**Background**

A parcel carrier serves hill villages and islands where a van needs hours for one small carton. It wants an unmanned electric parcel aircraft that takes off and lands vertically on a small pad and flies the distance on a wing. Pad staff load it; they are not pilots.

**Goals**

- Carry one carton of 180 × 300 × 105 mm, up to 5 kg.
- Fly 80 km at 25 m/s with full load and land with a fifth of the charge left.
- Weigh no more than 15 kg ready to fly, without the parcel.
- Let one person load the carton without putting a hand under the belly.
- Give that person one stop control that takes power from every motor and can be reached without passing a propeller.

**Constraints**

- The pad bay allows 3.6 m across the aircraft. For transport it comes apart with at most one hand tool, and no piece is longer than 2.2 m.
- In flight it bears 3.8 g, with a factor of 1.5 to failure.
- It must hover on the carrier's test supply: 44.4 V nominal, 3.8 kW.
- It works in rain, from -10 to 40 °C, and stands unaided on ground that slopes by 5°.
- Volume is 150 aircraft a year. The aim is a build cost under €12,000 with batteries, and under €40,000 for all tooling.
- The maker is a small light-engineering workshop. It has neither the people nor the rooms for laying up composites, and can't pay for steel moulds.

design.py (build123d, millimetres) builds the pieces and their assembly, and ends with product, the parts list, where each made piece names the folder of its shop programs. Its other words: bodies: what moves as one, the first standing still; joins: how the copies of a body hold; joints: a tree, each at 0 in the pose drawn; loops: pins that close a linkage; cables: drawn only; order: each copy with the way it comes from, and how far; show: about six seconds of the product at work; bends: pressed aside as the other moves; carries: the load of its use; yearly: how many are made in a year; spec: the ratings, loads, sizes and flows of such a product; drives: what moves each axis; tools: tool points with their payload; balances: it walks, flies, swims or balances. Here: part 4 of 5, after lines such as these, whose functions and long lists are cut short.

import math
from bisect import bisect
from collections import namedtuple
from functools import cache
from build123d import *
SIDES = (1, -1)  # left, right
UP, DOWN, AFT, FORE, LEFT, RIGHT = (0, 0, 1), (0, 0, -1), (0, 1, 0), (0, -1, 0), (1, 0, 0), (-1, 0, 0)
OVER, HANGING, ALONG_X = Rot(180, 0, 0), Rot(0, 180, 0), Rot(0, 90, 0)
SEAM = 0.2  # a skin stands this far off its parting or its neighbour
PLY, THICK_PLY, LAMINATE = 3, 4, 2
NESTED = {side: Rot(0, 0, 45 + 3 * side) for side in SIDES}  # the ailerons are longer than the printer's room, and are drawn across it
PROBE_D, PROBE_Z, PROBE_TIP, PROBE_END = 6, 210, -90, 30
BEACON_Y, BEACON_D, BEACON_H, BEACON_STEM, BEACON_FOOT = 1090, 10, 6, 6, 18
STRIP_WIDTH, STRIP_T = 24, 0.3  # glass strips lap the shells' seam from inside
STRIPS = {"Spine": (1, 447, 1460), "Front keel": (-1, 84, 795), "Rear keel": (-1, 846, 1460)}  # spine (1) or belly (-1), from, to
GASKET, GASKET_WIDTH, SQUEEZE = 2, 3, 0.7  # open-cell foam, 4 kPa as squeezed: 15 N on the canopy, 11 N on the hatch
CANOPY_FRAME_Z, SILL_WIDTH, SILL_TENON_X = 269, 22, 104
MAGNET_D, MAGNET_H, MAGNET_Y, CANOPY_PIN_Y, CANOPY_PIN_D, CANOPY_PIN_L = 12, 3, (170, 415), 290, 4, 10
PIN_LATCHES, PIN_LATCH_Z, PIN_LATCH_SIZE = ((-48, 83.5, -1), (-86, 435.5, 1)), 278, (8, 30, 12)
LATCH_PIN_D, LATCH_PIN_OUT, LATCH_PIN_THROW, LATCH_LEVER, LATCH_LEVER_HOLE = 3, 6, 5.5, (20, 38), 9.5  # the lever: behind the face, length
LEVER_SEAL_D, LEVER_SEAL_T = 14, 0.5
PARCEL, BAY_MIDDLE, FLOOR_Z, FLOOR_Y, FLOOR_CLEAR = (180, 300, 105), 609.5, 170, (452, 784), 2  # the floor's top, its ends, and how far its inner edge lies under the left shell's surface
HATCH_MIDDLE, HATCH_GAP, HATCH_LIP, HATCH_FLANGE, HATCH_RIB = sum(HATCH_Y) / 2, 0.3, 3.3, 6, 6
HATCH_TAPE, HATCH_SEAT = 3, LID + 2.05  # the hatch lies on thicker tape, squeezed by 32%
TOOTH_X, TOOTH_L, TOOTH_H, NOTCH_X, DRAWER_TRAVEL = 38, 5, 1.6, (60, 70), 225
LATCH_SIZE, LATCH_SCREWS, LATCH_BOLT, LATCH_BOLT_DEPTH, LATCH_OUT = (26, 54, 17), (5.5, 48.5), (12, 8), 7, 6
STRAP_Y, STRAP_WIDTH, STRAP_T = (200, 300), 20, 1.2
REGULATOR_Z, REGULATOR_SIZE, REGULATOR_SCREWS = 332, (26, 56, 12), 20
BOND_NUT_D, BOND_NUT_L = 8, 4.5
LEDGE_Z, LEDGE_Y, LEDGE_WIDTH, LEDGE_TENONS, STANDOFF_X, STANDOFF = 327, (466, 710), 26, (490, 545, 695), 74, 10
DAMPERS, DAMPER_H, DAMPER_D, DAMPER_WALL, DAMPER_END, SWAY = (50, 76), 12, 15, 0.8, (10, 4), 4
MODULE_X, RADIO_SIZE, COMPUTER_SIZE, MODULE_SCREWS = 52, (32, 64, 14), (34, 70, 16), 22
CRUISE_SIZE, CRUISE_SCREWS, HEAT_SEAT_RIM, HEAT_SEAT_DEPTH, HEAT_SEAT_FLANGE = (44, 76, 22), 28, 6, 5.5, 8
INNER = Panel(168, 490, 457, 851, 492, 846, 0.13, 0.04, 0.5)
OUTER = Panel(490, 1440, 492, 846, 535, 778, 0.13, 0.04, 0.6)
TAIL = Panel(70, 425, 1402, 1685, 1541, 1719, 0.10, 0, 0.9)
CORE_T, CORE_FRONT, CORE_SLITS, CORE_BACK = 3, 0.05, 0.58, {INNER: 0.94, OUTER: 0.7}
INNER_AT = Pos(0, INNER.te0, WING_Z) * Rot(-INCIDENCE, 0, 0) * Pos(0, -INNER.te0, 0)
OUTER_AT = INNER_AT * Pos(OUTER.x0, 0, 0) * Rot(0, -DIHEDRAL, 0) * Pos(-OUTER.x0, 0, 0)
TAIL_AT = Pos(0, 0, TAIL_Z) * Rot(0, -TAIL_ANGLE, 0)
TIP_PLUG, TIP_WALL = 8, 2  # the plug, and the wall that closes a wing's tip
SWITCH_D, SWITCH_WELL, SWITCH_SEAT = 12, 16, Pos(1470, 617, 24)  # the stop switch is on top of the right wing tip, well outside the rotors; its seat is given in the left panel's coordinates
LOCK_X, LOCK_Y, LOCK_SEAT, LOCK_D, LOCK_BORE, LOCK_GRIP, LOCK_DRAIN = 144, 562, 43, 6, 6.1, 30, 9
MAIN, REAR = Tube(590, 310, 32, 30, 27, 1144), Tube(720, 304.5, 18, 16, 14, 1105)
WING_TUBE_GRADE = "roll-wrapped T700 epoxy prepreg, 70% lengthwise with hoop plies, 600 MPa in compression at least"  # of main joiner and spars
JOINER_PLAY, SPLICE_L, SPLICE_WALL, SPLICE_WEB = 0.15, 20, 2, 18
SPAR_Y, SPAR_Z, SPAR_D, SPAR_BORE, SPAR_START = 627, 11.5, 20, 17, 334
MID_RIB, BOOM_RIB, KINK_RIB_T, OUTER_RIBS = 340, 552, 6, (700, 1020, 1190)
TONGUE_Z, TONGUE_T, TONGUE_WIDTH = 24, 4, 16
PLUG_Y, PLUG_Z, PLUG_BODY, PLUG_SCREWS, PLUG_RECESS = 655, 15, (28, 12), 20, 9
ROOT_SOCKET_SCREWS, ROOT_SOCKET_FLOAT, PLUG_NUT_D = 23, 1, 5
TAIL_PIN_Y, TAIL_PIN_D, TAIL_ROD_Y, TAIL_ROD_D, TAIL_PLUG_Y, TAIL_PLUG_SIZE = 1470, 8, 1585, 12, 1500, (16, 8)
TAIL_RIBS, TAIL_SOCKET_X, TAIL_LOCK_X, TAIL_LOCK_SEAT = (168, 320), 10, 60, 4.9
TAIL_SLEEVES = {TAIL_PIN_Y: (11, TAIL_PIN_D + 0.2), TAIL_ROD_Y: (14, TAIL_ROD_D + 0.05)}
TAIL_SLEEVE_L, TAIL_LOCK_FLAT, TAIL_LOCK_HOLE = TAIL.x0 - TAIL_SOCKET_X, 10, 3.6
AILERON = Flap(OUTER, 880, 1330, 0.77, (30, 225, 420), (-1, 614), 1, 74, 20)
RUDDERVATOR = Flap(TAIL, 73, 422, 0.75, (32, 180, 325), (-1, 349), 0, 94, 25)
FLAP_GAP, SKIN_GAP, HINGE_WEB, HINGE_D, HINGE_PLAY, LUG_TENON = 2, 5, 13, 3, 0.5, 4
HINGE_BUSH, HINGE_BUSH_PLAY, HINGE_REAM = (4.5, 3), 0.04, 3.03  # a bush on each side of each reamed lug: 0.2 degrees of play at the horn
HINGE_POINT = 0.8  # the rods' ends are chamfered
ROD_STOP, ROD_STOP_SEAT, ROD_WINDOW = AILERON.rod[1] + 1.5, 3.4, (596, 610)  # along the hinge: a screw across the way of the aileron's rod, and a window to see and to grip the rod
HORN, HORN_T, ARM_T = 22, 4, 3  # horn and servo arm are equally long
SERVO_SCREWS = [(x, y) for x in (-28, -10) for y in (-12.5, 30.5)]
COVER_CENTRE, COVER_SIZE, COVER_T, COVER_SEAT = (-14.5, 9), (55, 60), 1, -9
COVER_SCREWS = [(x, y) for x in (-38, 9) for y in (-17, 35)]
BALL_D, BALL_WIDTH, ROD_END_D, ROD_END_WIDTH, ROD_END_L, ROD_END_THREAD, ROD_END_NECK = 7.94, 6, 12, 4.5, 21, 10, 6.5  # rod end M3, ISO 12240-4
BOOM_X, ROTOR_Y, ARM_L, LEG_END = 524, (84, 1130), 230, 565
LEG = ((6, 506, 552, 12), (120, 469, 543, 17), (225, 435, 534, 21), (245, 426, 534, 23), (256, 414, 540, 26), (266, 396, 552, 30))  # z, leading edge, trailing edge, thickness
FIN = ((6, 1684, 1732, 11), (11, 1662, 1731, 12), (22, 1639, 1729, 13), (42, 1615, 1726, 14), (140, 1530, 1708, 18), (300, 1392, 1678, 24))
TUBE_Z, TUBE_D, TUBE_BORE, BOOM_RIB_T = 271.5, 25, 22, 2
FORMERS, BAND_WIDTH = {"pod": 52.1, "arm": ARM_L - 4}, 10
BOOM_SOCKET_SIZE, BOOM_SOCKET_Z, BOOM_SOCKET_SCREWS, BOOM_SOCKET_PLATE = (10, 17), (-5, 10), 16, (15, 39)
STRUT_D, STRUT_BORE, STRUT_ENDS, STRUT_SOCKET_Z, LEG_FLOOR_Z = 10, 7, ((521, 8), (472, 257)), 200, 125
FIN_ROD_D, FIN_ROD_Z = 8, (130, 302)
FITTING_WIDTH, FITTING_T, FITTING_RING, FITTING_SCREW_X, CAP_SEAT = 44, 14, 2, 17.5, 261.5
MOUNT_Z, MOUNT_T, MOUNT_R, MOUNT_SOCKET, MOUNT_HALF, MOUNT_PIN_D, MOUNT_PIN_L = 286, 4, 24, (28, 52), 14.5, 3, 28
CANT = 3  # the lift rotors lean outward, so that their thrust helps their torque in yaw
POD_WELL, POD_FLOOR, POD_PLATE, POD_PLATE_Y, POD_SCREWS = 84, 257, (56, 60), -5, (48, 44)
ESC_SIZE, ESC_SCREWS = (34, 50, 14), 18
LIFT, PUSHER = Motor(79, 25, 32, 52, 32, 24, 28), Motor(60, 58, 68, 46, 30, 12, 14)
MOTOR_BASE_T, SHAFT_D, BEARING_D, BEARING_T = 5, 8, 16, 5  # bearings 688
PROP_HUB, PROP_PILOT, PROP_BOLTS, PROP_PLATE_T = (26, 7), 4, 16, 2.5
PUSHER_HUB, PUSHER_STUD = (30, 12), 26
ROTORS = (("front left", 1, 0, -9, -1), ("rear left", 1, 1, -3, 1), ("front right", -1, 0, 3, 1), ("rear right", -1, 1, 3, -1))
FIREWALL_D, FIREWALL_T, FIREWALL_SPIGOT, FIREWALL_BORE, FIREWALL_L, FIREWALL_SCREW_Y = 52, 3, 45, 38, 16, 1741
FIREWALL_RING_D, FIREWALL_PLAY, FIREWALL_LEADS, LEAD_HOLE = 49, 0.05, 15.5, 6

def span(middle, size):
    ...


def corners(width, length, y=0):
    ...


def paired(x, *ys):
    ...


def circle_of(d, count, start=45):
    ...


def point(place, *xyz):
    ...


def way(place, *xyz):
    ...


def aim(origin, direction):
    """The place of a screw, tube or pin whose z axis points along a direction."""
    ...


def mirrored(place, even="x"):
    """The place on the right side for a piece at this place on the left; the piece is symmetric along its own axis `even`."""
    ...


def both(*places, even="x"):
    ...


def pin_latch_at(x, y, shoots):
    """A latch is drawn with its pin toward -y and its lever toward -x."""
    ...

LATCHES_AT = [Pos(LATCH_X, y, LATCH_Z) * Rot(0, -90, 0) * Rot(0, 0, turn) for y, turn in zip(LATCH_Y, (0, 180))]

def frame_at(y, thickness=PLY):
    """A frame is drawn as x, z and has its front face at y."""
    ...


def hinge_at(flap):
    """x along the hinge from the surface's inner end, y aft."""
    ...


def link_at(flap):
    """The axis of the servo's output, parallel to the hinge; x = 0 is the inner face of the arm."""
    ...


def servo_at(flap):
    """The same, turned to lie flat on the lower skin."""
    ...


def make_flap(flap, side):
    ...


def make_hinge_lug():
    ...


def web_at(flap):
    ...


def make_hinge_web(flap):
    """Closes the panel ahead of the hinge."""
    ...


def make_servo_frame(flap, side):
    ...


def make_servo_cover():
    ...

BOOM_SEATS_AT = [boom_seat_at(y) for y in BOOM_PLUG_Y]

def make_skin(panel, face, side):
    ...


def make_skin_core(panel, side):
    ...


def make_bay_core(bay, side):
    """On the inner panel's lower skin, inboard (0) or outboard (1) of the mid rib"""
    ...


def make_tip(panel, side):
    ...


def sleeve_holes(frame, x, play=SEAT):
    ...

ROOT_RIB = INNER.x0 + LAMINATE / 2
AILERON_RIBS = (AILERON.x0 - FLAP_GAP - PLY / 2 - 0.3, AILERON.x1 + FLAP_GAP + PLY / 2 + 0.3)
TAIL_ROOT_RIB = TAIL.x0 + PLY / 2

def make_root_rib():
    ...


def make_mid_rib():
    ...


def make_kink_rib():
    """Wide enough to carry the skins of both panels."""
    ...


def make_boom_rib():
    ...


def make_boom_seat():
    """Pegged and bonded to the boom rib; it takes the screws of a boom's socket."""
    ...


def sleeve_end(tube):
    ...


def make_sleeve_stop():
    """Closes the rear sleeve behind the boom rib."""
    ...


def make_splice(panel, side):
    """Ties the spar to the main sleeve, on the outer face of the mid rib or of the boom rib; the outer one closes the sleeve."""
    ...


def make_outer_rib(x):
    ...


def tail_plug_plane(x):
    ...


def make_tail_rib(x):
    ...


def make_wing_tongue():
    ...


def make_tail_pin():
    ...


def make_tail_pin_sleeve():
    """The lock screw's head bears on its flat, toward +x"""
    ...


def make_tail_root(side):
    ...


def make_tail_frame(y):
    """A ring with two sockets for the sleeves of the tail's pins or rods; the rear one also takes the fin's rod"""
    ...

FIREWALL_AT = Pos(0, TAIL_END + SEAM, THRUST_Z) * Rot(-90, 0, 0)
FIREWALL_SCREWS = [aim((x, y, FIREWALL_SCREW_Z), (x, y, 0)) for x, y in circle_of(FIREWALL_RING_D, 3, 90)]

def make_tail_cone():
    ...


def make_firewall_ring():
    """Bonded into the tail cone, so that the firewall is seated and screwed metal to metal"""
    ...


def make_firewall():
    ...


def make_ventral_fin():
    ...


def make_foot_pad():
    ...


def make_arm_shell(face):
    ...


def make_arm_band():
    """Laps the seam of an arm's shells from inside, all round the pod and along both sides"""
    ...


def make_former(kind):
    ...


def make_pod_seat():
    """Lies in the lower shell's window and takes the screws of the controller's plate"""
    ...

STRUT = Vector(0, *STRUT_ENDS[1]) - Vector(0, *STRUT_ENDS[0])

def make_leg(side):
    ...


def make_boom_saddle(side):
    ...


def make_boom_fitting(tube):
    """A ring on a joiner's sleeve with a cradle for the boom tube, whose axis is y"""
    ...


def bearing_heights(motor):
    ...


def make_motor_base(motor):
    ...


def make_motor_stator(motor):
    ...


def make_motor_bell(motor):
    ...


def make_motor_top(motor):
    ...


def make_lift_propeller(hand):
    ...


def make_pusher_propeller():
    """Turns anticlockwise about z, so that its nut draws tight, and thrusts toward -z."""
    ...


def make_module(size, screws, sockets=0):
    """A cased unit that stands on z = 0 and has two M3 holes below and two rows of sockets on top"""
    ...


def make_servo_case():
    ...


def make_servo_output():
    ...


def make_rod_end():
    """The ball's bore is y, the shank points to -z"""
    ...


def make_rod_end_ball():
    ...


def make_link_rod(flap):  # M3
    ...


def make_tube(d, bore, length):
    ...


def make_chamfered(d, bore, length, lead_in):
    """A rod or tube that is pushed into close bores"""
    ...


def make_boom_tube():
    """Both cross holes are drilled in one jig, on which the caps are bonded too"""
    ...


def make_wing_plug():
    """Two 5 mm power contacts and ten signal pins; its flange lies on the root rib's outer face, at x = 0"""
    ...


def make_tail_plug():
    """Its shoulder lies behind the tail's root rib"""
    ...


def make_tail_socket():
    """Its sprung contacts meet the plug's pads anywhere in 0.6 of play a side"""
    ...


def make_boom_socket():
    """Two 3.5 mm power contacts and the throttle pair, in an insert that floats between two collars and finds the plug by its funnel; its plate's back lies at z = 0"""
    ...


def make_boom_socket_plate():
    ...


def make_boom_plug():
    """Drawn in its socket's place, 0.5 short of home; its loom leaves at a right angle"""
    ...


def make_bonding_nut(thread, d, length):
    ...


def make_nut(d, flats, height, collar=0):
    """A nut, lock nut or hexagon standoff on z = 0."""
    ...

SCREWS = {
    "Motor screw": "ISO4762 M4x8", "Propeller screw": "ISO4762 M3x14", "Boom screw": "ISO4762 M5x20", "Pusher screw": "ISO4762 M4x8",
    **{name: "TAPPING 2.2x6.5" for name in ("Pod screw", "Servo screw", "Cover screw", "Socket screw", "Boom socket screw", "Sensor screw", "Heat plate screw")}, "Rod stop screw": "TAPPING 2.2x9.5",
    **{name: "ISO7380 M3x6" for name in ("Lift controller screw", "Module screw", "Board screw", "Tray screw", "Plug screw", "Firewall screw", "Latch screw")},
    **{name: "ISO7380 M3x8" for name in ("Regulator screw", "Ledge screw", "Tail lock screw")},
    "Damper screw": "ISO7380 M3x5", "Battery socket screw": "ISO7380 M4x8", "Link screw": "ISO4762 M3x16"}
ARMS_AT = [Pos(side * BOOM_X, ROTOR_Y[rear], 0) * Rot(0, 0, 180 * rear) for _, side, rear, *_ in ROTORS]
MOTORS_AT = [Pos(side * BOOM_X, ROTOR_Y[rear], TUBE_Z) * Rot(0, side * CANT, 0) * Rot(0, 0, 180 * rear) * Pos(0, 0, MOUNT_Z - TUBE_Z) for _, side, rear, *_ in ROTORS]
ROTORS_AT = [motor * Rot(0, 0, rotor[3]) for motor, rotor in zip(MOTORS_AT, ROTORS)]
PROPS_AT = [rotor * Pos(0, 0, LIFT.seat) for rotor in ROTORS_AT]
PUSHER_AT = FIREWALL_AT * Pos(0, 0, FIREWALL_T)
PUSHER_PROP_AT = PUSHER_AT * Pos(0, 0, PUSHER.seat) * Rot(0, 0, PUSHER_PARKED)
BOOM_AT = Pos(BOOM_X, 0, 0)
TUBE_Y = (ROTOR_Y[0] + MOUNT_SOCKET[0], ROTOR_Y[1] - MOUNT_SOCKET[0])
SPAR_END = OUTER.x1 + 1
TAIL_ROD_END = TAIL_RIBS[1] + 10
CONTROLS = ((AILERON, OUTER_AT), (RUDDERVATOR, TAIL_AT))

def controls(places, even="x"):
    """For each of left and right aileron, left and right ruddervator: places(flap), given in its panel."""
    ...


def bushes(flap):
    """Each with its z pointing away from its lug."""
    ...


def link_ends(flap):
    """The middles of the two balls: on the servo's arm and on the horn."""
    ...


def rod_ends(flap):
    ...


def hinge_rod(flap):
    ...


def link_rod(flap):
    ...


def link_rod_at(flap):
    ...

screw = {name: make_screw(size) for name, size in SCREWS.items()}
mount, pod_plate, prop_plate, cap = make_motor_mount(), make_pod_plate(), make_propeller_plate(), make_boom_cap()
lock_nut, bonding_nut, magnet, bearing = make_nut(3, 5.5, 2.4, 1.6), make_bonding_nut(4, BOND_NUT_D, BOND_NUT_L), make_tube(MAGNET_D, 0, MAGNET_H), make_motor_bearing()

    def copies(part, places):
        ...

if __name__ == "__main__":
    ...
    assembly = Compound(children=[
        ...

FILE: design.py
        mirrored(INNER_AT) * make_skin(INNER, 1, -1),  # Right inner upper skin-1
        mirrored(INNER_AT) * make_skin(INNER, -1, -1),  # Right inner lower skin-1
        mirrored(OUTER_AT) * make_skin(OUTER, 1, -1),  # Right outer upper skin-1
        mirrored(OUTER_AT) * make_skin(OUTER, -1, -1),  # Right outer lower skin-1
        INNER_AT * make_skin_core(INNER, 1),  # Left inner core-1
        OUTER_AT * make_skin_core(OUTER, 1),  # Left outer core-1
        mirrored(INNER_AT) * make_skin_core(INNER, -1),  # Right inner core-1
        mirrored(OUTER_AT) * make_skin_core(OUTER, -1),  # Right outer core-1
        INNER_AT * make_bay_core(0, 1),  # Left root bay core-1
        INNER_AT * make_bay_core(1, 1),  # Left kink bay core-1
        mirrored(INNER_AT) * make_bay_core(0, -1),  # Right root bay core-1
        mirrored(INNER_AT) * make_bay_core(1, -1),  # Right kink bay core-1
        OUTER_AT * make_tip(OUTER, 1),  # Left wing tip-1
        mirrored(OUTER_AT) * make_tip(OUTER, -1),  # Right wing tip-1
        *copies(make_root_rib(), both(INNER_AT * Pos(ROOT_RIB, 0, 0))),  # Root rib
        *copies(make_mid_rib(), both(INNER_AT * Pos(MID_RIB, 0, 0))),  # Mid rib
        *copies(make_kink_rib(), both(INNER_AT * Pos(OUTER.x0, 0, 0))),  # Kink rib
        *copies(make_boom_rib(), both(OUTER_AT * Pos(BOOM_RIB, 0, 0))),  # Boom rib
        *copies(make_sleeve_stop(), both(OUTER_AT * Pos(BOOM_RIB + THICK_PLY / 2, *sleeve_holes(OUTER_AT, BOOM_RIB)[1][0]) * Location(Plane.YZ))),  # Sleeve stop
        INNER_AT * make_splice(INNER, 1),  # Left inner splice-1
        OUTER_AT * make_splice(OUTER, 1),  # Left outer splice-1
        mirrored(INNER_AT) * make_splice(INNER, -1),  # Right inner splice-1
        mirrored(OUTER_AT) * make_splice(OUTER, -1),  # Right outer splice-1
        *copies(make_outer_rib(OUTER_RIBS[0]), both(OUTER_AT * Pos(OUTER_RIBS[0], 0, 0))),  # Panel rib
        *copies(make_outer_rib(AILERON_RIBS[0]), both(OUTER_AT * Pos(AILERON_RIBS[0], 0, 0))),  # Aileron root rib
        *copies(make_outer_rib(OUTER_RIBS[1]), both(OUTER_AT * Pos(OUTER_RIBS[1], 0, 0))),  # Inner servo rib
        *copies(make_outer_rib(OUTER_RIBS[2]), both(OUTER_AT * Pos(OUTER_RIBS[2], 0, 0))),  # Outer servo rib
        *copies(make_outer_rib(AILERON_RIBS[1]), both(OUTER_AT * Pos(AILERON_RIBS[1], 0, 0))),  # Aileron end rib
        *copies(make_tube(MAIN.sleeve, MAIN.joiner + JOINER_PLAY, sleeve_end(MAIN) - INNER.x0), both(aim((INNER.x0, MAIN.y, MAIN.z), LEFT))),  # Main wing sleeve
        *copies(make_tube(REAR.sleeve, REAR.joiner + JOINER_PLAY, sleeve_end(REAR) - INNER.x0), both(aim((INNER.x0, REAR.y, REAR.z), LEFT))),  # Rear wing sleeve
        *copies(make_tube(SPAR_D, SPAR_BORE, SPAR_END - SPAR_START), both(OUTER_AT * aim((SPAR_START, SPAR_Y, SPAR_Z), LEFT))),  # Spar
        *copies(make_wing_tongue(), both(INNER_AT * Pos(LOCK_X, LOCK_Y, TONGUE_Z), even="y")),  # Wing tongue
        *copies(make_wing_plug(), both(INNER_AT * Pos(INNER.x0, PLUG_Y, PLUG_Z), even="y")),  # Wing plug
        *copies(make_bonding_nut(3, PLUG_NUT_D, LAMINATE), both(*[INNER_AT * aim((INNER.x0 + LAMINATE, y, PLUG_Z), LEFT) for y in span(PLUG_Y, 2 * PLUG_SCREWS)])),  # Plug nut
        *copies(screw["Plug screw"], both(*[INNER_AT * aim((INNER.x0 - 2.5, y, PLUG_Z), RIGHT) for y in span(PLUG_Y, 2 * PLUG_SCREWS)])),  # Plug screw
        *copies(make_hinge_web(AILERON), both(OUTER_AT * web_at(AILERON), even="y")),  # Aileron web
        OUTER_AT * NESTED[1].inverse() * make_flap(AILERON, 1),  # Left aileron-1
        mirrored(OUTER_AT) * NESTED[-1].inverse() * make_flap(AILERON, -1),  # Right aileron-1
        *copies(make_chamfered(HINGE_D, 0, hinge_rod(AILERON), HINGE_POINT), both(OUTER_AT * hinge_at(AILERON) * aim((AILERON.rod[0], 0, 0), LEFT))),  # Aileron hinge rod
        *copies(screw["Rod stop screw"], both(OUTER_AT * hinge_at(AILERON) * Pos(ROD_STOP, 0, -ROD_STOP_SEAT) * OVER)),  # Rod stop screw
        OUTER_AT * servo_at(AILERON) * make_servo_frame(AILERON, 1),  # Left aileron servo frame-1
        mirrored(OUTER_AT * servo_at(AILERON)) * make_servo_frame(AILERON, -1),  # Right aileron servo frame-1
        # tail
        Location() * make_tail_frame(TAIL_PIN_Y),  # Front tail frame-1
        Location() * make_tail_frame(TAIL_ROD_Y),  # Rear tail frame-1
        TAIL_AT * make_tail_root(1),  # Left tail root-1
        mirrored(TAIL_AT) * make_tail_root(-1),  # Right tail root-1
        TAIL_AT * make_skin(TAIL, 1, 1),  # Left tail upper skin-1
        TAIL_AT * make_skin(TAIL, -1, 1),  # Left tail lower skin-1
        mirrored(TAIL_AT) * make_skin(TAIL, 1, -1),  # Right tail upper skin-1
        mirrored(TAIL_AT) * make_skin(TAIL, -1, -1),  # Right tail lower skin-1
        *copies(make_tip(TAIL, 1), both(TAIL_AT, even="z")),  # Tail tip
        *copies(make_tail_rib(TAIL_ROOT_RIB), both(TAIL_AT * Pos(TAIL_ROOT_RIB, 0, 0))),  # Tail root rib
        *copies(make_tail_rib(TAIL_RIBS[0]), both(TAIL_AT * Pos(TAIL_RIBS[0], 0, 0))),  # Tail mid rib
        *copies(make_tail_rib(TAIL_RIBS[1]), both(TAIL_AT * Pos(TAIL_RIBS[1], 0, 0))),  # Tail outer rib
        *copies(make_chamfered(TAIL_ROD_D, TAIL_ROD_D - 2, TAIL_ROD_END - TAIL_SOCKET_X, 0.7), both(TAIL_AT * aim((TAIL_SOCKET_X, TAIL_ROD_Y, 0), LEFT))),  # Tail rod
        *copies(make_tube(*TAIL_SLEEVES[TAIL_ROD_Y], TAIL_SLEEVE_L), both(TAIL_AT * aim((TAIL_SOCKET_X, TAIL_ROD_Y, 0), LEFT))),  # Tail rod sleeve
        *copies(make_tail_pin(), both(TAIL_AT * Pos(TAIL_SOCKET_X, TAIL_PIN_Y, 0) * ALONG_X)),  # Tail pin
        *copies(make_tail_pin_sleeve(), both(TAIL_AT * Pos(TAIL_SOCKET_X, TAIL_PIN_Y, 0) * ALONG_X, even="y")),  # Tail pin sleeve
        *copies(screw["Tail lock screw"], both(TAIL_AT * Pos(TAIL_LOCK_X, TAIL_PIN_Y, -TAIL_LOCK_SEAT) * OVER)),  # Tail lock screw
        *copies(make_tail_plug(), both(TAIL_AT * Location(tail_plug_plane(TAIL.x0)))),  # Tail plug
        *copies(make_tail_socket(), both(TAIL_AT * Location(tail_plug_plane(TAIL.x0)))),  # Tail socket
        *copies(make_hinge_web(RUDDERVATOR), both(TAIL_AT * web_at(RUDDERVATOR), even="y")),  # Ruddervator web
        TAIL_AT * make_flap(RUDDERVATOR, 1),  # Left ruddervator-1
        mirrored(TAIL_AT) * make_flap(RUDDERVATOR, -1),  # Right ruddervator-1
        *copies(make_chamfered(HINGE_D, 0, hinge_rod(RUDDERVATOR), HINGE_POINT), both(TAIL_AT * hinge_at(RUDDERVATOR) * aim((RUDDERVATOR.rod[0], 0, 0), LEFT))),  # Ruddervator hinge rod
        TAIL_AT * servo_at(RUDDERVATOR) * make_servo_frame(RUDDERVATOR, 1),  # Left ruddervator servo frame-1
        mirrored(TAIL_AT * servo_at(RUDDERVATOR)) * make_servo_frame(RUDDERVATOR, -1),  # Right ruddervator servo frame-1
        Location() * make_ventral_fin(),  # Ventral fin-1
        Pos(0, TAIL_ROD_Y, FIN_ROD_Z[0]) * make_tube(FIN_ROD_D, FIN_ROD_D - 2, FIN_ROD_Z[1] - FIN_ROD_Z[0]),  # Fin rod-1
        # servos and links
        *copies(make_hinge_lug(), controls(lambda flap: [hinge_at(flap) * Pos(x, 0, 0) for x in flap.lugs])),  # Hinge lug
        *copies(make_tube(HINGE_BUSH[0], HINGE_D + HINGE_BUSH_PLAY, HINGE_BUSH[1]), controls(bushes)),  # Hinge bush
        *copies(make_servo_case(), controls(lambda flap: [servo_at(flap)], "z")),  # Servo case
        *copies(make_servo_output(), controls(lambda flap: [link_at(flap)], "y")),  # Servo output
        *copies(screw["Servo screw"], controls(lambda flap: [servo_at(flap) * Pos(x, y, -1) * OVER for x, y in SERVO_SCREWS])),  # Servo screw

        *copies(make_servo_cover(), controls(lambda flap: [servo_at(flap) * Pos(0, 0, COVER_SEAT - COVER_T / 2)], "z")),  # Servo cover
        *copies(screw["Cover screw"], controls(lambda flap: [servo_at(flap) * Pos(x, y, COVER_SEAT - COVER_T) * OVER for x, y in COVER_SCREWS])),  # Cover screw
        *copies(make_rod_end(), controls(rod_ends)),  # Rod end
        *copies(make_rod_end_ball(), controls(rod_ends)),  # Rod end ball
        *copies(make_nut(3, 5.5, 2.4), controls(lambda flap: [end * Pos(0, 0, -ROD_END_L) * OVER for end in rod_ends(flap)])),  # Jam nut
        *copies(make_link_rod(AILERON), both(OUTER_AT * link_rod_at(AILERON))),  # Aileron link rod
        *copies(make_link_rod(RUDDERVATOR), both(TAIL_AT * link_rod_at(RUDDERVATOR))),  # Ruddervator link rod
        *copies(screw["Link screw"], controls(lambda flap: [end * aim((BALL_WIDTH / 2, 0, 0), LEFT) for end in link_ends(flap)])),  # Link screw
        *copies(lock_nut, controls(lambda flap: [end * aim((-BALL_WIDTH / 2 - t, 0, 0), RIGHT) for end, t in zip(link_ends(flap), (ARM_T, HORN_T))])),  # Link nut
        # booms
        *copies(make_boom_fitting(MAIN), both(Pos(BOOM_X, MAIN.y, TUBE_Z))),  # Front boom fitting
        *copies(make_boom_fitting(REAR), both(Pos(BOOM_X, REAR.y, TUBE_Z))),  # Rear boom fitting
        *copies(cap, both(*[Pos(BOOM_X, tube.y, TUBE_Z) for tube in (MAIN, REAR)])),  # Boom cap
        *copies(screw["Boom screw"], both(*[Pos(BOOM_X + x, y, CAP_SEAT) * OVER for x, y in paired(FITTING_SCREW_X, MAIN.y, REAR.y)])),  # Boom screw
        *copies(make_boom_tube(), both(Pos(BOOM_X, TUBE_Y[0], TUBE_Z) * Rot(0, CANT, 0) * Rot(-90, 0, 0))),  # Boom tube
        BOOM_AT * make_leg(1),  # Left leg-1
        mirrored(BOOM_AT) * make_leg(-1),  # Right leg-1
        BOOM_AT * make_boom_saddle(1),  # Left boom saddle-1
        mirrored(BOOM_AT) * make_boom_saddle(-1),  # Right boom saddle-1
        *copies(make_tube(STRUT_D, STRUT_BORE, round(STRUT.length)), both(aim((BOOM_X, *STRUT_ENDS[0]), STRUT))),  # Leg strut
        *copies(make_boom_seat(), both(*BOOM_SEATS_AT, even="y")),  # Boom seat
        *copies(make_boom_socket(), both(*BOOM_SEATS_AT)),  # Boom socket
        *copies(make_boom_socket_plate(), both(*BOOM_SEATS_AT)),  # Boom socket plate
        *copies(screw["Boom socket screw"], both(*[at * Pos(0, y, -2) * OVER for at in BOOM_SEATS_AT for y in span(0, 2 * BOOM_SOCKET_SCREWS)])),  # Boom socket screw
        *copies(make_boom_plug(), both(*BOOM_SEATS_AT)),  # Boom plug
        *copies(make_foot_pad(), [*both(Pos(BOOM_X, LEG[0][1], 0)), Pos(0, FIN[0][1], 0)]),  # Foot pad
        *copies(make_arm_shell(1), ARMS_AT),  # Upper arm shell
        *copies(make_arm_shell(-1), ARMS_AT),  # Lower arm shell
        *copies(make_arm_band(), ARMS_AT),  # Arm band
        *copies(make_former("pod"), [at * frame_at(FORMERS["pod"]) for at in ARMS_AT]),  # Pod former
        *copies(make_former("arm"), [at * frame_at(FORMERS["arm"]) for at in ARMS_AT]),  # Arm former
        *copies(make_pod_seat(), ARMS_AT),  # Pod seat
        *copies(mount, MOTORS_AT),  # Motor mount
        *copies(make_tube(MOUNT_PIN_D, 0, MOUNT_PIN_L), [at * aim((-MOUNT_PIN_L / 2, sum(MOUNT_SOCKET) / 2, TUBE_Z - MOUNT_Z), LEFT) for at in MOTORS_AT]),  # Mount pin
        *copies(pod_plate, [at * Pos(0, POD_PLATE_Y, POD_FLOOR - 1.5) for at in ARMS_AT]),  # Pod plate
        *copies(screw["Pod screw"], [at * Pos(x, y, POD_FLOOR - 1.5) * OVER for at in ARMS_AT for x, y in corners(*POD_SCREWS, POD_PLATE_Y)]),  # Pod screw
        *copies(make_module(ESC_SIZE, ESC_SCREWS), [at * Pos(0, POD_PLATE_Y, POD_FLOOR) for at in ARMS_AT]),  # Lift controller
        *copies(screw["Lift controller screw"], [at * Pos(0, y, POD_FLOOR - 1.5) * OVER for at in ARMS_AT for y in span(POD_PLATE_Y, 2 * ESC_SCREWS)]),  # Lift controller screw
        # drives
        *copies(make_motor_base(LIFT), MOTORS_AT),  # Lift motor base
        *copies(make_motor_stator(LIFT), MOTORS_AT),  # Lift motor stator
        *copies(bearing, [at * Pos(0, 0, z) for at in MOTORS_AT for z in bearing_heights(LIFT)]),  # Lift motor bearing
        *copies(make_motor_bell(LIFT), ROTORS_AT),  # Lift motor bell
        *copies(make_motor_top(LIFT), ROTORS_AT),  # Lift motor top
        *copies(screw["Motor screw"], [at * Pos(x, y, -MOUNT_T) * OVER for at in MOTORS_AT for x, y in circle_of(LIFT.bolts, 4)]),  # Motor screw
        *copies(make_lift_propeller(1), [at for at, rotor in zip(PROPS_AT, ROTORS) if rotor[4] > 0]),  # Anticlockwise propeller
        *copies(make_lift_propeller(-1), [at for at, rotor in zip(PROPS_AT, ROTORS) if rotor[4] < 0]),  # Clockwise propeller
        *copies(prop_plate, [at * Pos(0, 0, PROP_HUB[1]) for at in PROPS_AT]),  # Propeller plate
        *copies(screw["Propeller screw"], [at * Pos(x, y, PROP_HUB[1] + PROP_PLATE_T) for at in PROPS_AT for x, y in circle_of(PROP_BOLTS, 4)]),  # Propeller screw
        Location() * make_tail_cone(),  # Tail cone-1
        FIREWALL_AT * make_firewall_ring(),  # Firewall ring-1
        FIREWALL_AT * make_firewall(),  # Firewall-1
        *copies(make_tube(LEAD_HOLE - 0.1, 4, FIREWALL_T), [FIREWALL_AT * Pos(x, y, 0) for x, y in circle_of(2 * FIREWALL_LEADS, 4, 180)[:3]]),  # Cable bush
        *copies(screw["Firewall screw"], [FIREWALL_AT * at for at in FIREWALL_SCREWS]),  # Firewall screw
        PUSHER_AT * make_motor_base(PUSHER),  # Pusher motor base-1
        PUSHER_AT * make_motor_stator(PUSHER),  # Pusher motor stator-1
        *copies(bearing, [PUSHER_AT * Pos(0, 0, z) for z in bearing_heights(PUSHER)]),  # Pusher motor bearing
        PUSHER_AT * make_motor_bell(PUSHER),  # Pusher motor bell-1
        PUSHER_AT * make_motor_top(PUSHER),  # Pusher motor top-1
        *copies(screw["Pusher screw"], [FIREWALL_AT * Pos(x, y, 0) * OVER for x, y in circle_of(PUSHER.bolts, 4)]),  # Pusher screw
        PUSHER_PROP_AT * make_pusher_propeller(),  # Pusher propeller-1
        PUSHER_PROP_AT * Pos(0, 0, PUSHER_HUB[1]) * make_tube(24, 8.4, 2),  # Pusher washer-1
        PUSHER_PROP_AT * Pos(0, 0, PUSHER_HUB[1] + 2) * make_nut(8, 13, 6.8, 2.4),  # Pusher nut-1
    ])


# The product

HANDS = ("Left", "Right")
WHITE, BLACK = "#eef0f4 paint", "#17191d paint"
SURFACES = [(f"{hand} {name}", flap, panel, side) for name, (flap, panel) in zip(("aileron", "ruddervator"), CONTROLS) for hand, side in zip(HANDS, SIDES)]


def nth(name, k=0, count=1):
    """The k-th set of a piece's copies, each set being count copies."""
    return [f"{name}-{k * count + i}" for i in range(1, count + 1)]


def one(name, k=0):
    return nth(name, k)[0]


def xyz(vector, side=1):
    x, y, z = vector
    return [round(side * x, 4), round(y, 4), round(z, 4)]


def made(material, finish, *names):
    return {name: {"folder": name.lower().replace(" ", "_"), "material": material, "finish": finish} for name in names}


def pairs(*names):
    return [f"{hand} {name}" for name in names for hand in HANDS]


def bought(name, finish, grams, material=None, threads=None):
    return {"bought": name, "finish": finish, "grams": grams, **({"material": material} if material else {}), **({"threads": threads} if threads else {})}


def thread(d, start, end, male=False):
    return {"male": male, "d": d, "pitch": {3: 0.5, 4: 0.7, 8: 1.25, SWITCH_D: 0.75}[d], "from": list(start), "to": list(end)}


def tapped(d, places, z0, z1):
    return [thread(d, (x, y, z0), (x, y, z1)) for x, y in places]


def fibre(kind, d, bore, length, grade=None):
    """A bought tube or rod of carbon or glass fibre."""
    name = f"{kind} fibre tube {d} x {bore:g} x {length:g}" if bore else f"{kind} fibre rod {d} x {length:g}"
    return bought(f"{name}, {grade}" if grade else name, "black plastic" if kind == "carbon" else "#b9b48c plastic", round(math.pi / 4 * (d * d - bore * bore) * length * (1.55e-3 if kind == "carbon" else 1.85e-3), 1), f"{kind} fibre")


def module(name, grams, screws, finish="black anodised aluminium"):
    return bought(name, finish, grams, "aluminium 6061-T6", tapped(3, [(0, y) for y in span(0, 2 * screws)], 0, 6))


def motor_parts(kind, name, motor, grams, top_finish, top_threads):
    return {f"{kind} motor base": bought(name, "black anodised aluminium", grams[0], "aluminium 6061-T6", tapped(4, circle_of(motor.bolts, 4), 0, MOTOR_BASE_T)),
            f"{kind} motor stator": bought(name, "copper", grams[1], "copper"),
            f"{kind} motor bearing": bought(name, "steel", grams[2], "bearing steel 100Cr6"),
            f"{kind} motor bell": bought(name, "blackened steel", grams[3], "mild steel S235"),
            f"{kind} motor top": bought(name, top_finish, grams[4], "aluminium 7075-T6", top_threads)}


SERVO, ROD_END, WING_LOCK = "wing servo 7.4 V, 2 N m, steel gears", "female rod end M3, right-hand, bore 3, 2.4 kN", "ball lock pin 6 x 30 with streamlined handle"
HATCH_LATCH, CANOPY_LATCH, ROOT_SOCKET = "flush spring-loaded slam latch with finger cup, 400 N", "spring-loaded canopy latch, 3 mm pin", "floating hybrid panel socket, 2 x 100 A and 10 signal pins"
BOOM_SOCKET, SANDWICH = "floating hybrid panel socket, 2 x 60 A and 2 signal pins", f"glass-faced PMI foam sheet {CORE_T} thick, 196 g/m2"
PIECES = {
    **made("PC", WHITE, *pairs("shell", "outer upper skin", "outer lower skin", "tail upper skin", "tail lower skin"), "Canopy", "Upper arm shell", "Lower arm shell"),
    **made("PC", BLACK, *pairs("inner upper skin", "inner lower skin")),
    **made("PA12", WHITE, "Nose cone", "Cargo hatch", "Tail tip", "Tail cone", "Ventral fin", *pairs("root fairing", "root fillet", "wing tip", "tail root", "aileron", "ruddervator", "leg", "boom saddle")),
    **made("PA12", BLACK, "Antenna housing"),
    **made("PA12", "white plastic", "Rangefinder seat", "Heat seat", "Front tail frame", "Rear tail frame", "Pod seat", "Arm band", "Hatch surround", "Runner", "Boom seat",
           *pairs("aileron servo frame", "ruddervator servo frame", "inner splice", "outer splice")),
    **made("plywood", "birch", "Battery frame", "Front frame", "Rear frame", "Aft frame", "Cone frame", "Side web", "Ledge", "Floor bearer", "Liner cleat", "Battery tray", "Battery stop", "Canopy sill", "Canopy frame", "Canopy hoop",
           "Cargo floor", "End board", "Mid rib", "Kink rib", "Boom rib", "Sleeve stop", "Panel rib", "Aileron root rib", "Inner servo rib", "Outer servo rib", "Aileron end rib", "Aileron web",
           "Tail root rib", "Tail mid rib", "Tail outer rib", "Ruddervator web", "Pod former", "Arm former"),
    **made("phenolic laminate", "black plastic", "Root rib", "Avionics tray", "Controller plate", "Hinge lug"),
    **made("foam", "dark grey foam", "Canopy gasket"),
    **made("rubber", "light grey rubber", "Foot pad"),
    **made("aluminium 5052-H32", "aluminium", "Heat plate", "Pod plate", "Servo cover"),
    **made("aluminium 6061-T6", "black anodised aluminium", "Propeller plate", "Firewall"),
    **made("aluminium 6061-T6", "anodised aluminium", "Front boom fitting", "Rear boom fitting", "Boom cap", "Motor mount", "Firewall ring", "Tail pin sleeve"),
    **made("aluminium 7075-T6", "anodised aluminium", "Wing tongue", "Tail pin"),
    **made("FR4", "green", "Power board"),
    **{name: {"bought": size} for name, size in SCREWS.items()},
    "Link nut": {"bought": "ISO10511 M3"}, "Jam nut": {"bought": "ISO4032 M3"},
    "Pusher nut": {"bought": "ISO7040 M8", "finish": "blackened steel"}, "Pusher washer": bought("large washer ISO 7093 M8, 8.4 x 24 x 2", "blackened steel", 6, "mild steel S235"),
    "Magnet": {"bought": f"MAGNET {MAGNET_D}x{MAGNET_H}"}, "Canopy pin": {"bought": f"ISO2338 {CANOPY_PIN_D}x{CANOPY_PIN_L}"}, "Mount pin": {"bought": f"ISO2338 {MOUNT_PIN_D}x{MOUNT_PIN_L}"},
    "Aileron link rod": {"bought": f"ROD M3x{link_rod(AILERON)}"}, "Ruddervator link rod": {"bought": f"ROD M3x{link_rod(RUDDERVATOR)}"},
    "Main joiner": fibre("carbon", MAIN.joiner, MAIN.bore, MAIN.length, WING_TUBE_GRADE), "Rear joiner": fibre("carbon", REAR.joiner, REAR.bore, REAR.length),
    **{f"{name} {kind} sleeve": fibre("glass", tube.sleeve, tube.joiner + JOINER_PLAY, length)
       for name, tube in (("Main", MAIN), ("Rear", REAR)) for kind, length in (("centre", 2 * (INNER.x0 - SEAM)), ("wing", sleeve_end(tube) - INNER.x0))},
    "Spar": fibre("carbon", SPAR_D, SPAR_BORE, SPAR_END - SPAR_START, WING_TUBE_GRADE), "Boom tube": fibre("carbon", TUBE_D, TUBE_BORE, TUBE_Y[1] - TUBE_Y[0]),
    "Tail rod": fibre("carbon", TAIL_ROD_D, TAIL_ROD_D - 2, TAIL_ROD_END - TAIL_SOCKET_X), "Tail rod sleeve": fibre("glass", *TAIL_SLEEVES[TAIL_ROD_Y], TAIL_SLEEVE_L),
    "Leg strut": fibre("carbon", STRUT_D, STRUT_BORE, round(STRUT.length)), "Fin rod": fibre("carbon", FIN_ROD_D, FIN_ROD_D - 2, FIN_ROD_Z[1] - FIN_ROD_Z[0]),
    "Aileron hinge rod": fibre("carbon", HINGE_D, 0, hinge_rod(AILERON)), "Ruddervator hinge rod": fibre("carbon", HINGE_D, 0, hinge_rod(RUDDERVATOR)),
    **{f"{hand} {kind} core": bought(SANDWICH, "#e6e0c8 plastic", grams, "foam") for kind, grams in (("inner", 21), ("outer", 33), ("root bay", 10), ("kink bay", 9)) for hand in HANDS},
    "Hold liner": bought(SANDWICH, "#e6e0c8 plastic", 12, "foam"),
    "Liner screw": bought("knurled nylon thumb screw M3 x 8", "black plastic", 0.3, "PA6", [thread(3, (0, 0, -8), (0, 0, 0), True)]),
    "Liner nut": bought("self-locking bonding nut M3 with flange", "stainless steel", 0.7, "stainless steel 304", [thread(3, (0, 0, -PLY), (0, 0, 1.5))]),
    **{f"{name} strip": {**bought(f"glass fibre strip {STRIP_WIDTH} x {STRIP_T}", "#b9b48c plastic", round(STRIP_WIDTH * STRIP_T * (end - start) * 1.85e-3, 1), "glass fibre"), "flexible": True}
       for name, (_, start, end) in STRIPS.items()},
    "Hinge bush": bought(f"nylon sleeve bearing {HINGE_D} x {HINGE_BUSH[0]} x {HINGE_BUSH[1]}", "grey plastic", 0.03, "PA6"),
    **motor_parts("Lift", "brushless outrunner motor 7208, 200 rpm/V, 48 V 2200 W", LIFT, (40, 150, 4, 68, 36), "aluminium", tapped(3, circle_of(PROP_BOLTS, 4), LIFT.seat, LIFT.seat - 6)),
    **motor_parts("Pusher", "brushless outrunner motor 5345, 230 rpm/V, 48 V 2000 W", PUSHER, (45, 300, 4, 140, 60), "black anodised aluminium",
                  [thread(SHAFT_D, (0, 0, PUSHER.seat + PUSHER_STUD), (0, 0, PUSHER.seat + 8), True)]),
    "Anticlockwise propeller": bought("carbon propeller 20 x 8.5, anticlockwise", "#3b3e44 plastic", 42, "carbon fibre"),
    "Clockwise propeller": bought("carbon propeller 20 x 8.5, clockwise", "#3b3e44 plastic", 42, "carbon fibre"),
    "Pusher propeller": bought("carbon pusher propeller 16 x 12", "#3b3e44 plastic", 50, "carbon fibre"),
    "Lift controller": module("opto-isolated brushless speed controller 60 V 60 A with input capacitors", 60, ESC_SCREWS),
    "Cruise controller": module("opto-isolated brushless speed controller 60 V 100 A", 125, CRUISE_SCREWS),
    "Servo regulator": module("step-down regulator 60 V to 7.4 V, 12 A", 35, REGULATOR_SCREWS),
    "Flight controller": module("autopilot 5 V 3 W with two supply inputs, three inertial units and barometer", 70, MODULE_SCREWS, "orange anodised aluminium"),
    "Radio": module("data radio 5 V 5 W", 50, MODULE_SCREWS), "Companion computer": module("companion computer with cellular modem 5 V 6 W", 65, MODULE_SCREWS),
    "Satellite receiver": bought("GNSS receiver with compass 5 V 0.5 W", "white plastic", 25, "PC"), "Beacon": bought(f"LED beacon {BEACON_D} mm, 5 V 0.5 W", "white plastic", 1.5, "PC"),
    **{name: bought("adhesive dipole antenna", "black plastic", 4, "FR4") for name in ("Link antenna", "Cellular antenna")},
    "Airspeed sensor": bought("differential pressure sensor 5 V", "black plastic", 6, "PC"), "Rangefinder": bought("laser rangefinder 5 V 0.5 W", "black plastic", 10, "PC"),
    "Pitot probe": bought(f"pitot-static tube {PROBE_D} x {PROBE_END - PROBE_TIP}", "stainless steel", 12, "stainless steel 304"),
    "Servo case": bought(SERVO, "black anodised aluminium", 30, "aluminium 6061-T6"), "Servo output": bought(SERVO, "blue anodised aluminium", 4, "aluminium 7075-T6"),
    "Rod end": bought(ROD_END, "zinc steel", 4.5, "steel C45", [thread(3, (0, 0, -ROD_END_L), (0, 0, ROD_END_THREAD - ROD_END_L))]),
    "Rod end ball": bought(ROD_END, "steel", 1.5, "bearing steel 100Cr6"),
    "Wing lock pin": bought(WING_LOCK, "stainless steel", 8, "stainless steel 304"), "Wing lock handle": bought(WING_LOCK, "#dfe2e8 plastic", 9, "PA6"),
    "Wing lock button": bought(WING_LOCK, "black plastic", 1, "PA6"),
    "Hatch latch case": bought(HATCH_LATCH, "black plastic", 11, "PA6-GF30", tapped(3, [(0, y) for y in LATCH_SCREWS], 0, -6)), "Hatch latch bolt": bought(HATCH_LATCH, "black plastic", 6, "PA6-GF30"),
    "Canopy latch case": bought(CANOPY_LATCH, "black plastic", 2.5, "PA6"), "Canopy latch pin": bought(CANOPY_LATCH, "stainless steel", 3.5, "stainless steel 304"),
    "Wing plug": bought("hybrid panel plug, 2 x 100 A and 10 signal pins", "black plastic", 16, "PBT-GF30"),
    "Root socket": bought(ROOT_SOCKET, "black plastic", 13, "PBT-GF30"), "Root socket plate": bought(ROOT_SOCKET, "black plastic", 2, "PBT-GF30"),
    "Boom plug": bought("right-angle blind-mate hybrid plug, 2 x 60 A and 2 signal pins", "black plastic", 4, "PA6"),
    "Boom socket": bought(BOOM_SOCKET, "black plastic", 4, "PA6"), "Boom socket plate": bought(BOOM_SOCKET, "black plastic", 1, "PA6"),
    **{f"Tail {half}": bought(f"keyed servo {half}, 3 sprung contacts, 5 A", "black plastic", 2, "PBT-GF30") for half in ("plug", "socket")},
    "Battery": bought("semi-solid lithium battery pack 6S 22.2 V 30 Ah 10C with protection and thermistor", "#2b5aa6 plastic", 3000),
    **{name: {**bought(f"hook and loop strap {STRAP_WIDTH} wide", "black fabric", 9, "fabric"), "flexible": True} for name in ("Battery strap", "Cargo strap")},
    "Battery socket": bought("two-pole panel socket, 8 mm contacts, 150 A, 300 A peak", "black plastic", 22, "PA6"),
    "Battery plug": bought("two-pole anti-spark plug, 8 mm contacts, 150 A, 300 A peak", "black plastic", 18, "PA6"),
    **{name: bought(f"self-adhesive foam tape {GASKET_WIDTH} x {thick}", "dark grey foam", grams, "foam")
       for name, thick, grams in (("Front canopy tape", GASKET, 0.3), ("Rear canopy tape", GASKET, 0.3), ("Hatch gasket", HATCH_TAPE, 1))},
    **{name: {**bought(f"self-adhesive slit rubber disc {LEVER_SEAL_D} x {LEVER_SEAL_T}", "white rubber", 0.1, "rubber EPDM"), "flexible": True} for name in ("Front lever seal", "Rear lever seal")},
    **{name: {**bought("self-adhesive water-repellent vent mesh", "black fabric", 0.5, "fabric"), "flexible": True} for name in pairs("vent screen")},
    "Arming switch": bought("sealed latching push switch M12, changeover, gold contacts, 24 V 2 A", "red plastic", 9, "PA6", [thread(SWITCH_D, (0, 0, -12), (0, 0, 0), True)]),
    "Switch nut": bought("panel nut M12 x 0.75", "nickel", 1, "brass C360", [thread(SWITCH_D, (0, 0, 0), (0, 0, 2))]),
    "Cable bush": bought(f"nylon cable bush {LEAD_HOLE} x 4 x {FIREWALL_T}", "black plastic", 0.1, "PA6"),
    "Bonding nut": bought("self-locking bonding nut M4 with flange", "stainless steel", 2.5, "stainless steel 304", [thread(4, (0, 0, -BOND_NUT_L), (0, 0, 1.5))]),
    "Plug nut": bought("bonding nut M3 with flange", "stainless steel", 0.6, "stainless steel 304", [thread(3, (0, 0, -LAMINATE), (0, 0, 1.5))]),
    "Standoff": bought(f"hexagon standoff M3 x {STANDOFF}", "aluminium", 0.5, "aluminium 6061-T6", [thread(3, (0, 0, 0), (0, 0, STANDOFF))]),
    "Damper": bought(f"hollow silicone ball mount {DAMPER_D} x {DAMPER_H}, 0.9 N/mm, M3 inserts", "blue plastic", 1.7, None,
                     [thread(3, (0, 0, 0), (0, 0, DAMPER_END[1])), thread(3, (0, 0, DAMPER_H), (0, 0, DAMPER_H - DAMPER_END[1]))]),
}


def lift_propeller(k):
    hand = ROTORS[k][4]
    return one("Anticlockwise propeller" if hand > 0 else "Clockwise propeller", sum(rotor[4] == hand for rotor in ROTORS[:k]))


def motor_copies(kind, k=0):
    return [*(one(f"{kind} motor {part}", k) for part in ("base", "stator", "bell", "top")), *nth(f"{kind} motor bearing", k, 2)]


def link_rod_copy(k):
    return one("Aileron link rod" if k < 2 else "Ruddervator link rod", k % 2)


def link_pin(k):
    return [one(name, k) for name in ("Rod end ball", "Link screw", "Link nut")]


# At 22 kg a lift rotor hovers with 54 N, at 5150 rpm and 1.35 N m, and gives 100 N at 7000 rpm and 2.5 N m. The pusher cruises with 21 N, at 6500 rpm and 1.1 N m
BODIES, JOINTS, LOOPS, DRIVES = {"airframe": []}, [], [], []
for k, ((name, *_, hand), at) in enumerate(zip(ROTORS, MOTORS_AT)):
    BODIES[f"{name} rotor"] = [one("Lift motor bell", k), one("Lift motor top", k), lift_propeller(k), one("Propeller plate", k), *nth("Propeller screw", k, 4)]
    JOINTS.append({"name": f"{name} rotor", "type": "hinge", "on": "airframe", "moves": f"{name} rotor", "at": xyz(at.position), "axis": xyz(way(at, 0, 0, hand))})
    DRIVES.append({"joint": f"{name} rotor", "by": [one("Lift motor stator", k), one("Lift motor bell", k)], "rated": 1.5, "peak": 2.5, "speed": 7000 * 6})
BODIES["pusher"] = [one(f"Pusher {part}") for part in ("motor bell", "motor top", "propeller", "washer", "nut")]
JOINTS.append({"name": "pusher", "type": "hinge", "on": "airframe", "moves": "pusher", "at": xyz(PUSHER_AT.position), "axis": [0, 1, 0]})
DRIVES.append({"joint": "pusher", "by": ["Pusher motor stator-1", "Pusher motor bell-1"], "rated": 2, "peak": 3, "speed": 7500 * 6})
for k, (piece, flap, panel, side) in enumerate(SURFACES):
    name, axis, travel = piece.lower(), [side * v for v in xyz(way(panel * hinge_at(flap), 1, 0, 0), side)], [-flap.travel, flap.travel]
    on_arm, on_horn = (xyz((panel * end).position, side) for end in link_ends(flap))
    BODIES[f"{name} arm"] = [one("Servo output", k), *link_pin(2 * k)]
    BODIES[f"{name} link"] = [*nth("Rod end", k, 2), *nth("Jam nut", k, 2), link_rod_copy(k)]
    BODIES[name] = [one(piece), *nth("Hinge bush", k, 6), *link_pin(2 * k + 1)]
    JOINTS += [{"name": f"{name} servo", "type": "hinge", "on": "airframe", "moves": f"{name} arm", "at": xyz((panel * link_at(flap)).position, side), "axis": axis, "range": travel},
               {"name": f"{name} link", "type": "hinge", "on": f"{name} arm", "moves": f"{name} link", "at": on_arm, "axis": axis},
               {"name": name, "type": "hinge", "on": "airframe", "moves": name, "at": xyz(point(panel * hinge_at(flap), flap.lugs[1], 0, 0), side), "axis": axis}]
    LOOPS.append({"between": [f"{name} link", name], "at": on_horn, "axis": axis})
    DRIVES.append({"joint": f"{name} servo", "by": [one("Servo case", k), one("Servo output", k)], "rated": 1, "peak": 2, "speed": 400})
# The canopy is lifted off for the batteries, and the hatch drawn out sideways with the parcel on its floor, once their two sprung latches are drawn
LEVER_SEALS = ["Front lever seal-1", "Rear lever seal-1"]
BODIES["canopy"] = ["Canopy-1", "Canopy frame-1", *LEVER_SEALS, *nth("Magnet", 1, 2), *nth("Canopy pin", 0, 2), *nth("Canopy latch case", 0, 2)]
BODIES["hatch"] = ["Cargo hatch-1", "Cargo floor-1", *nth("End board", 0, 2), *nth("Cargo strap", 0, 2), *nth("Hatch latch case", 0, 2), *nth("Latch screw", 0, 4)]
for lid, bolt, keeper, places, throw, at, axis, travel in (
        ("canopy", "Canopy latch pin", "Canopy hoop-1", [pin_latch_at(*latch) for latch in PIN_LATCHES], LATCH_PIN_THROW, (0, CANOPY_PIN_Y, CANOPY_FRAME_Z), UP, 130),
        ("hatch", "Hatch latch bolt", "Hatch surround-1", LATCHES_AT, LATCH_OUT, (0, HATCH_MIDDLE, FLOOR_Z), RIGHT, DRAWER_TRAVEL)):
    latches = [f"{end} {lid} latch" for end in ("front", "rear")]
    JOINTS.append({"name": lid, "type": "slide", "on": "airframe", "moves": lid, "at": xyz(at), "axis": xyz(axis), "range": [0, travel], "comes_out": True,
                   "after": dict.fromkeys(latches, throw), "holds_by": [one(bolt, 1), keeper]})
    for k, (name, place) in enumerate(zip(latches, places)):
        BODIES[name] = [one(bolt, k)]
        JOINTS.append({"name": name, "type": "slide", "on": lid, "moves": name, "at": xyz(place.position), "axis": xyz(way(place, *AFT)), "range": [0, throw]})


def joined(copy, *others, how="glue"):
    return [[copy, other, how] for other in others]


def firsts(*names):
    return [one(name) for name in names]


SHELLS, WEBS = firsts(*pairs("shell")), nth("Side web", 0, 2)
INNER_RIBS = ("Root rib", "Mid rib", "Kink rib")
SPAR_RIBS = ("Panel rib", "Aileron root rib", "Inner servo rib", "Outer servo rib", "Aileron end rib")  # they slide on the spar, which doesn't grow with heat as the skins do
TAIL_RIB_NAMES = ("Tail root rib", "Tail mid rib", "Tail outer rib")
SEAM_STRIPS = firsts(*(f"{name} strip" for name in STRIPS))

# A bead of adhesive backs the seams of the wing's and the tail's skins, and isn't drawn
JOINS = [
    *joined(*SHELLS),
    *(join for shell in SHELLS for join in joined(shell, *SEAM_STRIPS, *firsts("Nose cone", "Battery frame", "Front frame", "Rear frame", "Aft frame", "Cone frame", "Floor bearer", "Battery tray", "Canopy sill",
                                                                               "Rangefinder seat", "Front tail frame", "Rear tail frame", "Tail cone", "Ventral fin", "Antenna housing", "Beacon"))),
    *(join for k, web in enumerate(WEBS) for join in joined(web, *firsts("Front frame", "Rear frame", "Liner cleat", "Main centre sleeve", "Rear centre sleeve"), one("Ledge", k))),
    *joined("Front frame-1", *firsts("Battery tray", "Canopy sill", "Canopy hoop", "Runner"), *nth("Bonding nut", 0, 4), *nth("Battery stop", 0, 2)),
    *joined("Nose cone-1", "Front canopy tape-1"), *joined("Canopy hoop-1", "Rear canopy tape-1"), *joined("Battery frame-1", *firsts("Battery tray", "Canopy sill")),
    *joined("Rear frame-1", "Liner cleat-1", "Runner-2"), *joined("Liner cleat-1", *nth("Liner nut", 0, 2)), *joined("Battery tray-1", *nth("Battery stop", 0, 2)),
    *joined("Hatch surround-1", *firsts("Right shell", "Front frame", "Rear frame", "Hatch gasket")), *joined("Cargo hatch-1", *nth("End board", 0, 2)),
    *joined("Rangefinder seat-1", "Rangefinder-1"), *joined("Heat seat-1", "Right shell-1", "Heat plate-1"), *joined("Tail cone-1", "Firewall ring-1"),
    *joined("Nose cone-1", "Pitot probe-1"), *joined("Right wing tip-1", "Arming switch-1"), *joined("Antenna housing-1", "Satellite receiver-1"), *joined("Aft frame-1", "Link antenna-1", "Cellular antenna-1"),
    *joined("Fin rod-1", "Rear tail frame-1", "Ventral fin-1"), *joined("Ventral fin-1", "Foot pad-3"),
    *joined("Canopy sill-1", "Canopy gasket-1", *nth("Magnet", 0, 2)), *joined("Canopy frame-1", "Canopy-1", *nth("Magnet", 1, 2), *nth("Canopy pin", 0, 2), *nth("Canopy latch case", 0, 2)),
    *joined("Canopy-1", *LEVER_SEALS), *joined("Cargo floor-1", "Cargo hatch-1", *nth("End board", 0, 2)), *joined("Cargo floor-1", *nth("Cargo strap", 0, 2), how="tie"), *joined("Firewall-1", *nth("Cable bush", 0, 3)),
    *(join for k in range(4) for join in (*joined(one("Upper arm shell", k), *(one(name, k) for name in ("Lower arm shell", "Arm band", "Pod former", "Arm former"))),
                                          *joined(one("Lower arm shell", k), *(one(name, k) for name in ("Arm band", "Pod former", "Arm former", "Pod seat"))),
                                          *joined(one("Motor mount", k), one("Mount pin", k)), *joined(one("Boom rib", k // 2), one("Boom seat", k)),
                                          *joined(one(SURFACES[k][0]), *nth("Hinge bush", k, 6)))),
    *(join for strap in nth("Battery strap", 0, 2) for join in joined(strap, *nth("Battery", 0, 2), how="tie"))]
for k, hand in enumerate(HANDS):
    own = lambda *names: [one(f"{hand} {name}") for name in names]
    its = lambda *names: [one(name, k) for name in names]
    JOINS += [
        *joined(*own("root fillet", "root fairing", "shell")), *joined(*own("root fairing", "shell"), *firsts("Main centre sleeve", "Rear centre sleeve")), *joined(*its("Wing lock pin"), *own("root fairing"), how="snap"),
        *joined(*own("root fairing"), *its("Root socket plate")),
        *joined(*own("shell", "vent screen")), *(join for panel in ("inner", "outer", "tail") for join in joined(*own(f"{panel} upper skin", f"{panel} lower skin"))),
        *joined(*its("Battery plug", "Battery socket"), how="press"), *joined(*its("Root rib", "Wing tongue"), *nth("Plug nut", k, 2)),
        *(join for tube in ("Main", "Rear") for join in joined(*its(f"{tube} wing sleeve", *INNER_RIBS, "Boom rib", "Front boom fitting" if tube == "Main" else "Rear boom fitting"))),
        *joined(*its("Spar", *INNER_RIBS[1:], "Boom rib")), *joined(*its("Boom rib", "Sleeve stop")),
        *joined(*own("inner splice"), *its("Main wing sleeve", "Spar", "Mid rib")), *joined(*own("outer splice"), *its("Main wing sleeve", "Spar", "Boom rib")),
        *(join for skin in own("inner upper skin", "inner lower skin") for join in joined(skin, *its(*INNER_RIBS))),
        *(join for skin in own("outer upper skin", "outer lower skin") for join in joined(skin, *its("Kink rib", "Boom rib", *SPAR_RIBS, "Aileron web"), *own("wing tip"))),
        *joined(*own("inner lower skin", "root bay core", "kink bay core")), *joined(*own("inner core", "inner upper skin"), *its("Mid rib")), *joined(*own("outer core", "outer upper skin", "aileron servo frame"), *its("Boom rib", *SPAR_RIBS[:4])),
        *joined(*its("Aileron web", *SPAR_RIBS[2:4]), *nth("Hinge lug", k, 3)), *joined(*its("Aileron hinge rod"), nth("Hinge lug", k, 3)[-1]),
        *joined(*own("aileron servo frame", "outer lower skin")),
        *joined(*own("tail root", "shell"), *its("Tail socket", "Tail rod sleeve", "Tail pin sleeve")), *joined("Front tail frame-1", *its("Tail pin sleeve")), *joined("Rear tail frame-1", *its("Tail rod sleeve")),
        *joined(*its("Tail rod", *TAIL_RIB_NAMES)), *joined(*its("Tail pin", *TAIL_RIB_NAMES[:2])), *joined(*its("Tail plug", "Tail root rib")),
        *(join for skin in own("tail upper skin", "tail lower skin") for join in joined(skin, *its(*TAIL_RIB_NAMES, "Ruddervator web", "Tail tip"), *own("ruddervator servo frame"))),
        *joined(*its("Ruddervator web"), *nth("Hinge lug", k + 2, 3)), *joined(*its("Ruddervator hinge rod"), nth("Hinge lug", k + 2, 3)[-1]),
        *joined(*its("Boom tube"), *own("leg", "boom saddle"), *(copy for name in ("Boom cap", "Pod former", "Arm former", "Motor mount") for copy in nth(name, k, 2))),
        *joined(*own("leg", "boom saddle"), *its("Leg strut", "Foot pad"), one("Boom plug", 2 * k)), *joined(*own("boom saddle"), one("Boom plug", 2 * k + 1))]


# Order of assembly

def put(copies, coming_from=None, travel=30):
    step = {"put": [copies] if isinstance(copies, str) else copies}
    return {**step, "from": xyz(coming_from), "travel": travel} if coming_from else step


def led(copies, *moves):
    """Put in by several straight moves, which are given from its place outward."""
    return {**put(copies), "path": [xyz(move) for move in moves]}


def built(name, steps, coming_from=None, travel=30):
    """A group that is built aside and then put in."""
    return [{"group": name, "steps": steps}, put(f"@{name}", coming_from, travel)]


def facing(place, direction, side):
    return xyz(way(place, *direction), side)


def hinge_steps(k):
    """The rod is the mandrel of its own hinge: it is run through bushes and lugs while their adhesive is wet, so that all nine bores set in line, and it stays in while the web is bonded to the ribs."""
    piece, flap, panel, side = SURFACES[k]
    kind, hinge = piece.split()[1].capitalize(), lambda direction: facing(panel * hinge_at(flap), direction, side)
    return [put(one(piece)), *(led(bush, Vector(facing(panel * at, DOWN, side)) * (HINGE_BUSH[1] + 0.3), Vector(hinge(FORE)) * 20) for bush, at in zip(nth("Hinge bush", k, 6), bushes(flap))),
            put(nth("Hinge lug", k, 3), hinge(FORE)), put(one(f"{kind} hinge rod", k % 2), hinge(LEFT), hinge_rod(flap) + 10), put(one(f"{kind} web", k % 2), hinge(FORE))]


def surface_steps(k, lower, upper, tip, core=None, tip_steps=()):
    """Closes a panel over its ribs and its hinge, and links the control surface to its servo."""
    piece, flap, panel, side = SURFACES[k]
    name, hinge = piece.lower(), lambda direction: facing(panel * hinge_at(flap), direction, side)
    below = facing(panel * servo_at(flap), DOWN, side)
    return [
        *built(f"{name} floor", [put(lower), put(one(f"{piece} servo frame"), facing(panel, UP, side))], facing(panel, DOWN, side), 80),
        *(built(f"{name} roof", [put(upper), put(core, facing(panel, DOWN, side), 60)], facing(panel, UP, side), 80) if core else [put(upper, facing(panel, UP, side), 80)]),
        *([{"group": f"{name} tip", "steps": [put(tip), *tip_steps]}] if tip_steps else []),
        led(f"@{name} tip" if tip_steps else tip, Vector(facing(panel, LEFT, side)) * (TIP_PLUG + 0.5), Vector(hinge(LEFT)) * 80),
        put([one("Servo case", k), one("Servo output", k)], below, 40), put(nth("Servo screw", k, 4), below),
        put(one("Servo cover", k), below), put(nth("Cover screw", k, 4), below),
        *built(f"{name} link", [put(link_rod_copy(k)), *(put([one(part, 2 * k + i) for part in parts], facing(panel * end, UP, side))
                                                         for i, end in enumerate(rod_ends(flap)) for parts in (["Jam nut"], ["Rod end", "Rod end ball"]))], hinge(DOWN), 40),
        put(nth("Link screw", k, 2), hinge(LEFT), 20), put(nth("Link nut", k, 2), hinge(RIGHT), 10)]


def boom_steps(k, side):
    """Caps, leg and saddle are bonded on the tube in one jig, which has the places of the wing's fittings and sockets."""
    hand, steps = HANDS[k], []
    for i in (2 * k, 2 * k + 1):
        out = Vector(AFT if ROTORS[i][2] else FORE)
        steps += [
            put(one("Arm former", i), out, ARM_L), put(one("Pod former", i), out, 40), put(one("Motor mount", i), out), put(one("Mount pin", i), way(MOTORS_AT[i], *LEFT)),
            *built(f"{ROTORS[i][0]} pod floor", [put(one("Lower arm shell", i)), put(one("Pod seat", i), UP), put(one("Arm band", i), UP)], DOWN, 40), put(one("Upper arm shell", i), UP),
            put(motor_copies("Lift", i), way(MOTORS_AT[i], *UP), 40), put(nth("Motor screw", i, 4), way(MOTORS_AT[i], *DOWN), 50),
            *built(f"{ROTORS[i][0]} controller", [put(one("Pod plate", i)), put(one("Lift controller", i), UP), put(nth("Lift controller screw", i, 2), DOWN)], DOWN),
            put(nth("Pod screw", i, 4), DOWN)]
    return [put(one("Boom tube", k)), put(nth("Boom cap", k, 2), DOWN), put(one(f"{hand} boom saddle"), AFT, 560), put(one(f"{hand} leg"), FORE, 480), put(nth("Boom plug", k, 2), UP),
            put(one("Leg strut", k), -STRUT.normalized(), 270), put(one("Foot pad", k), DOWN), *steps]
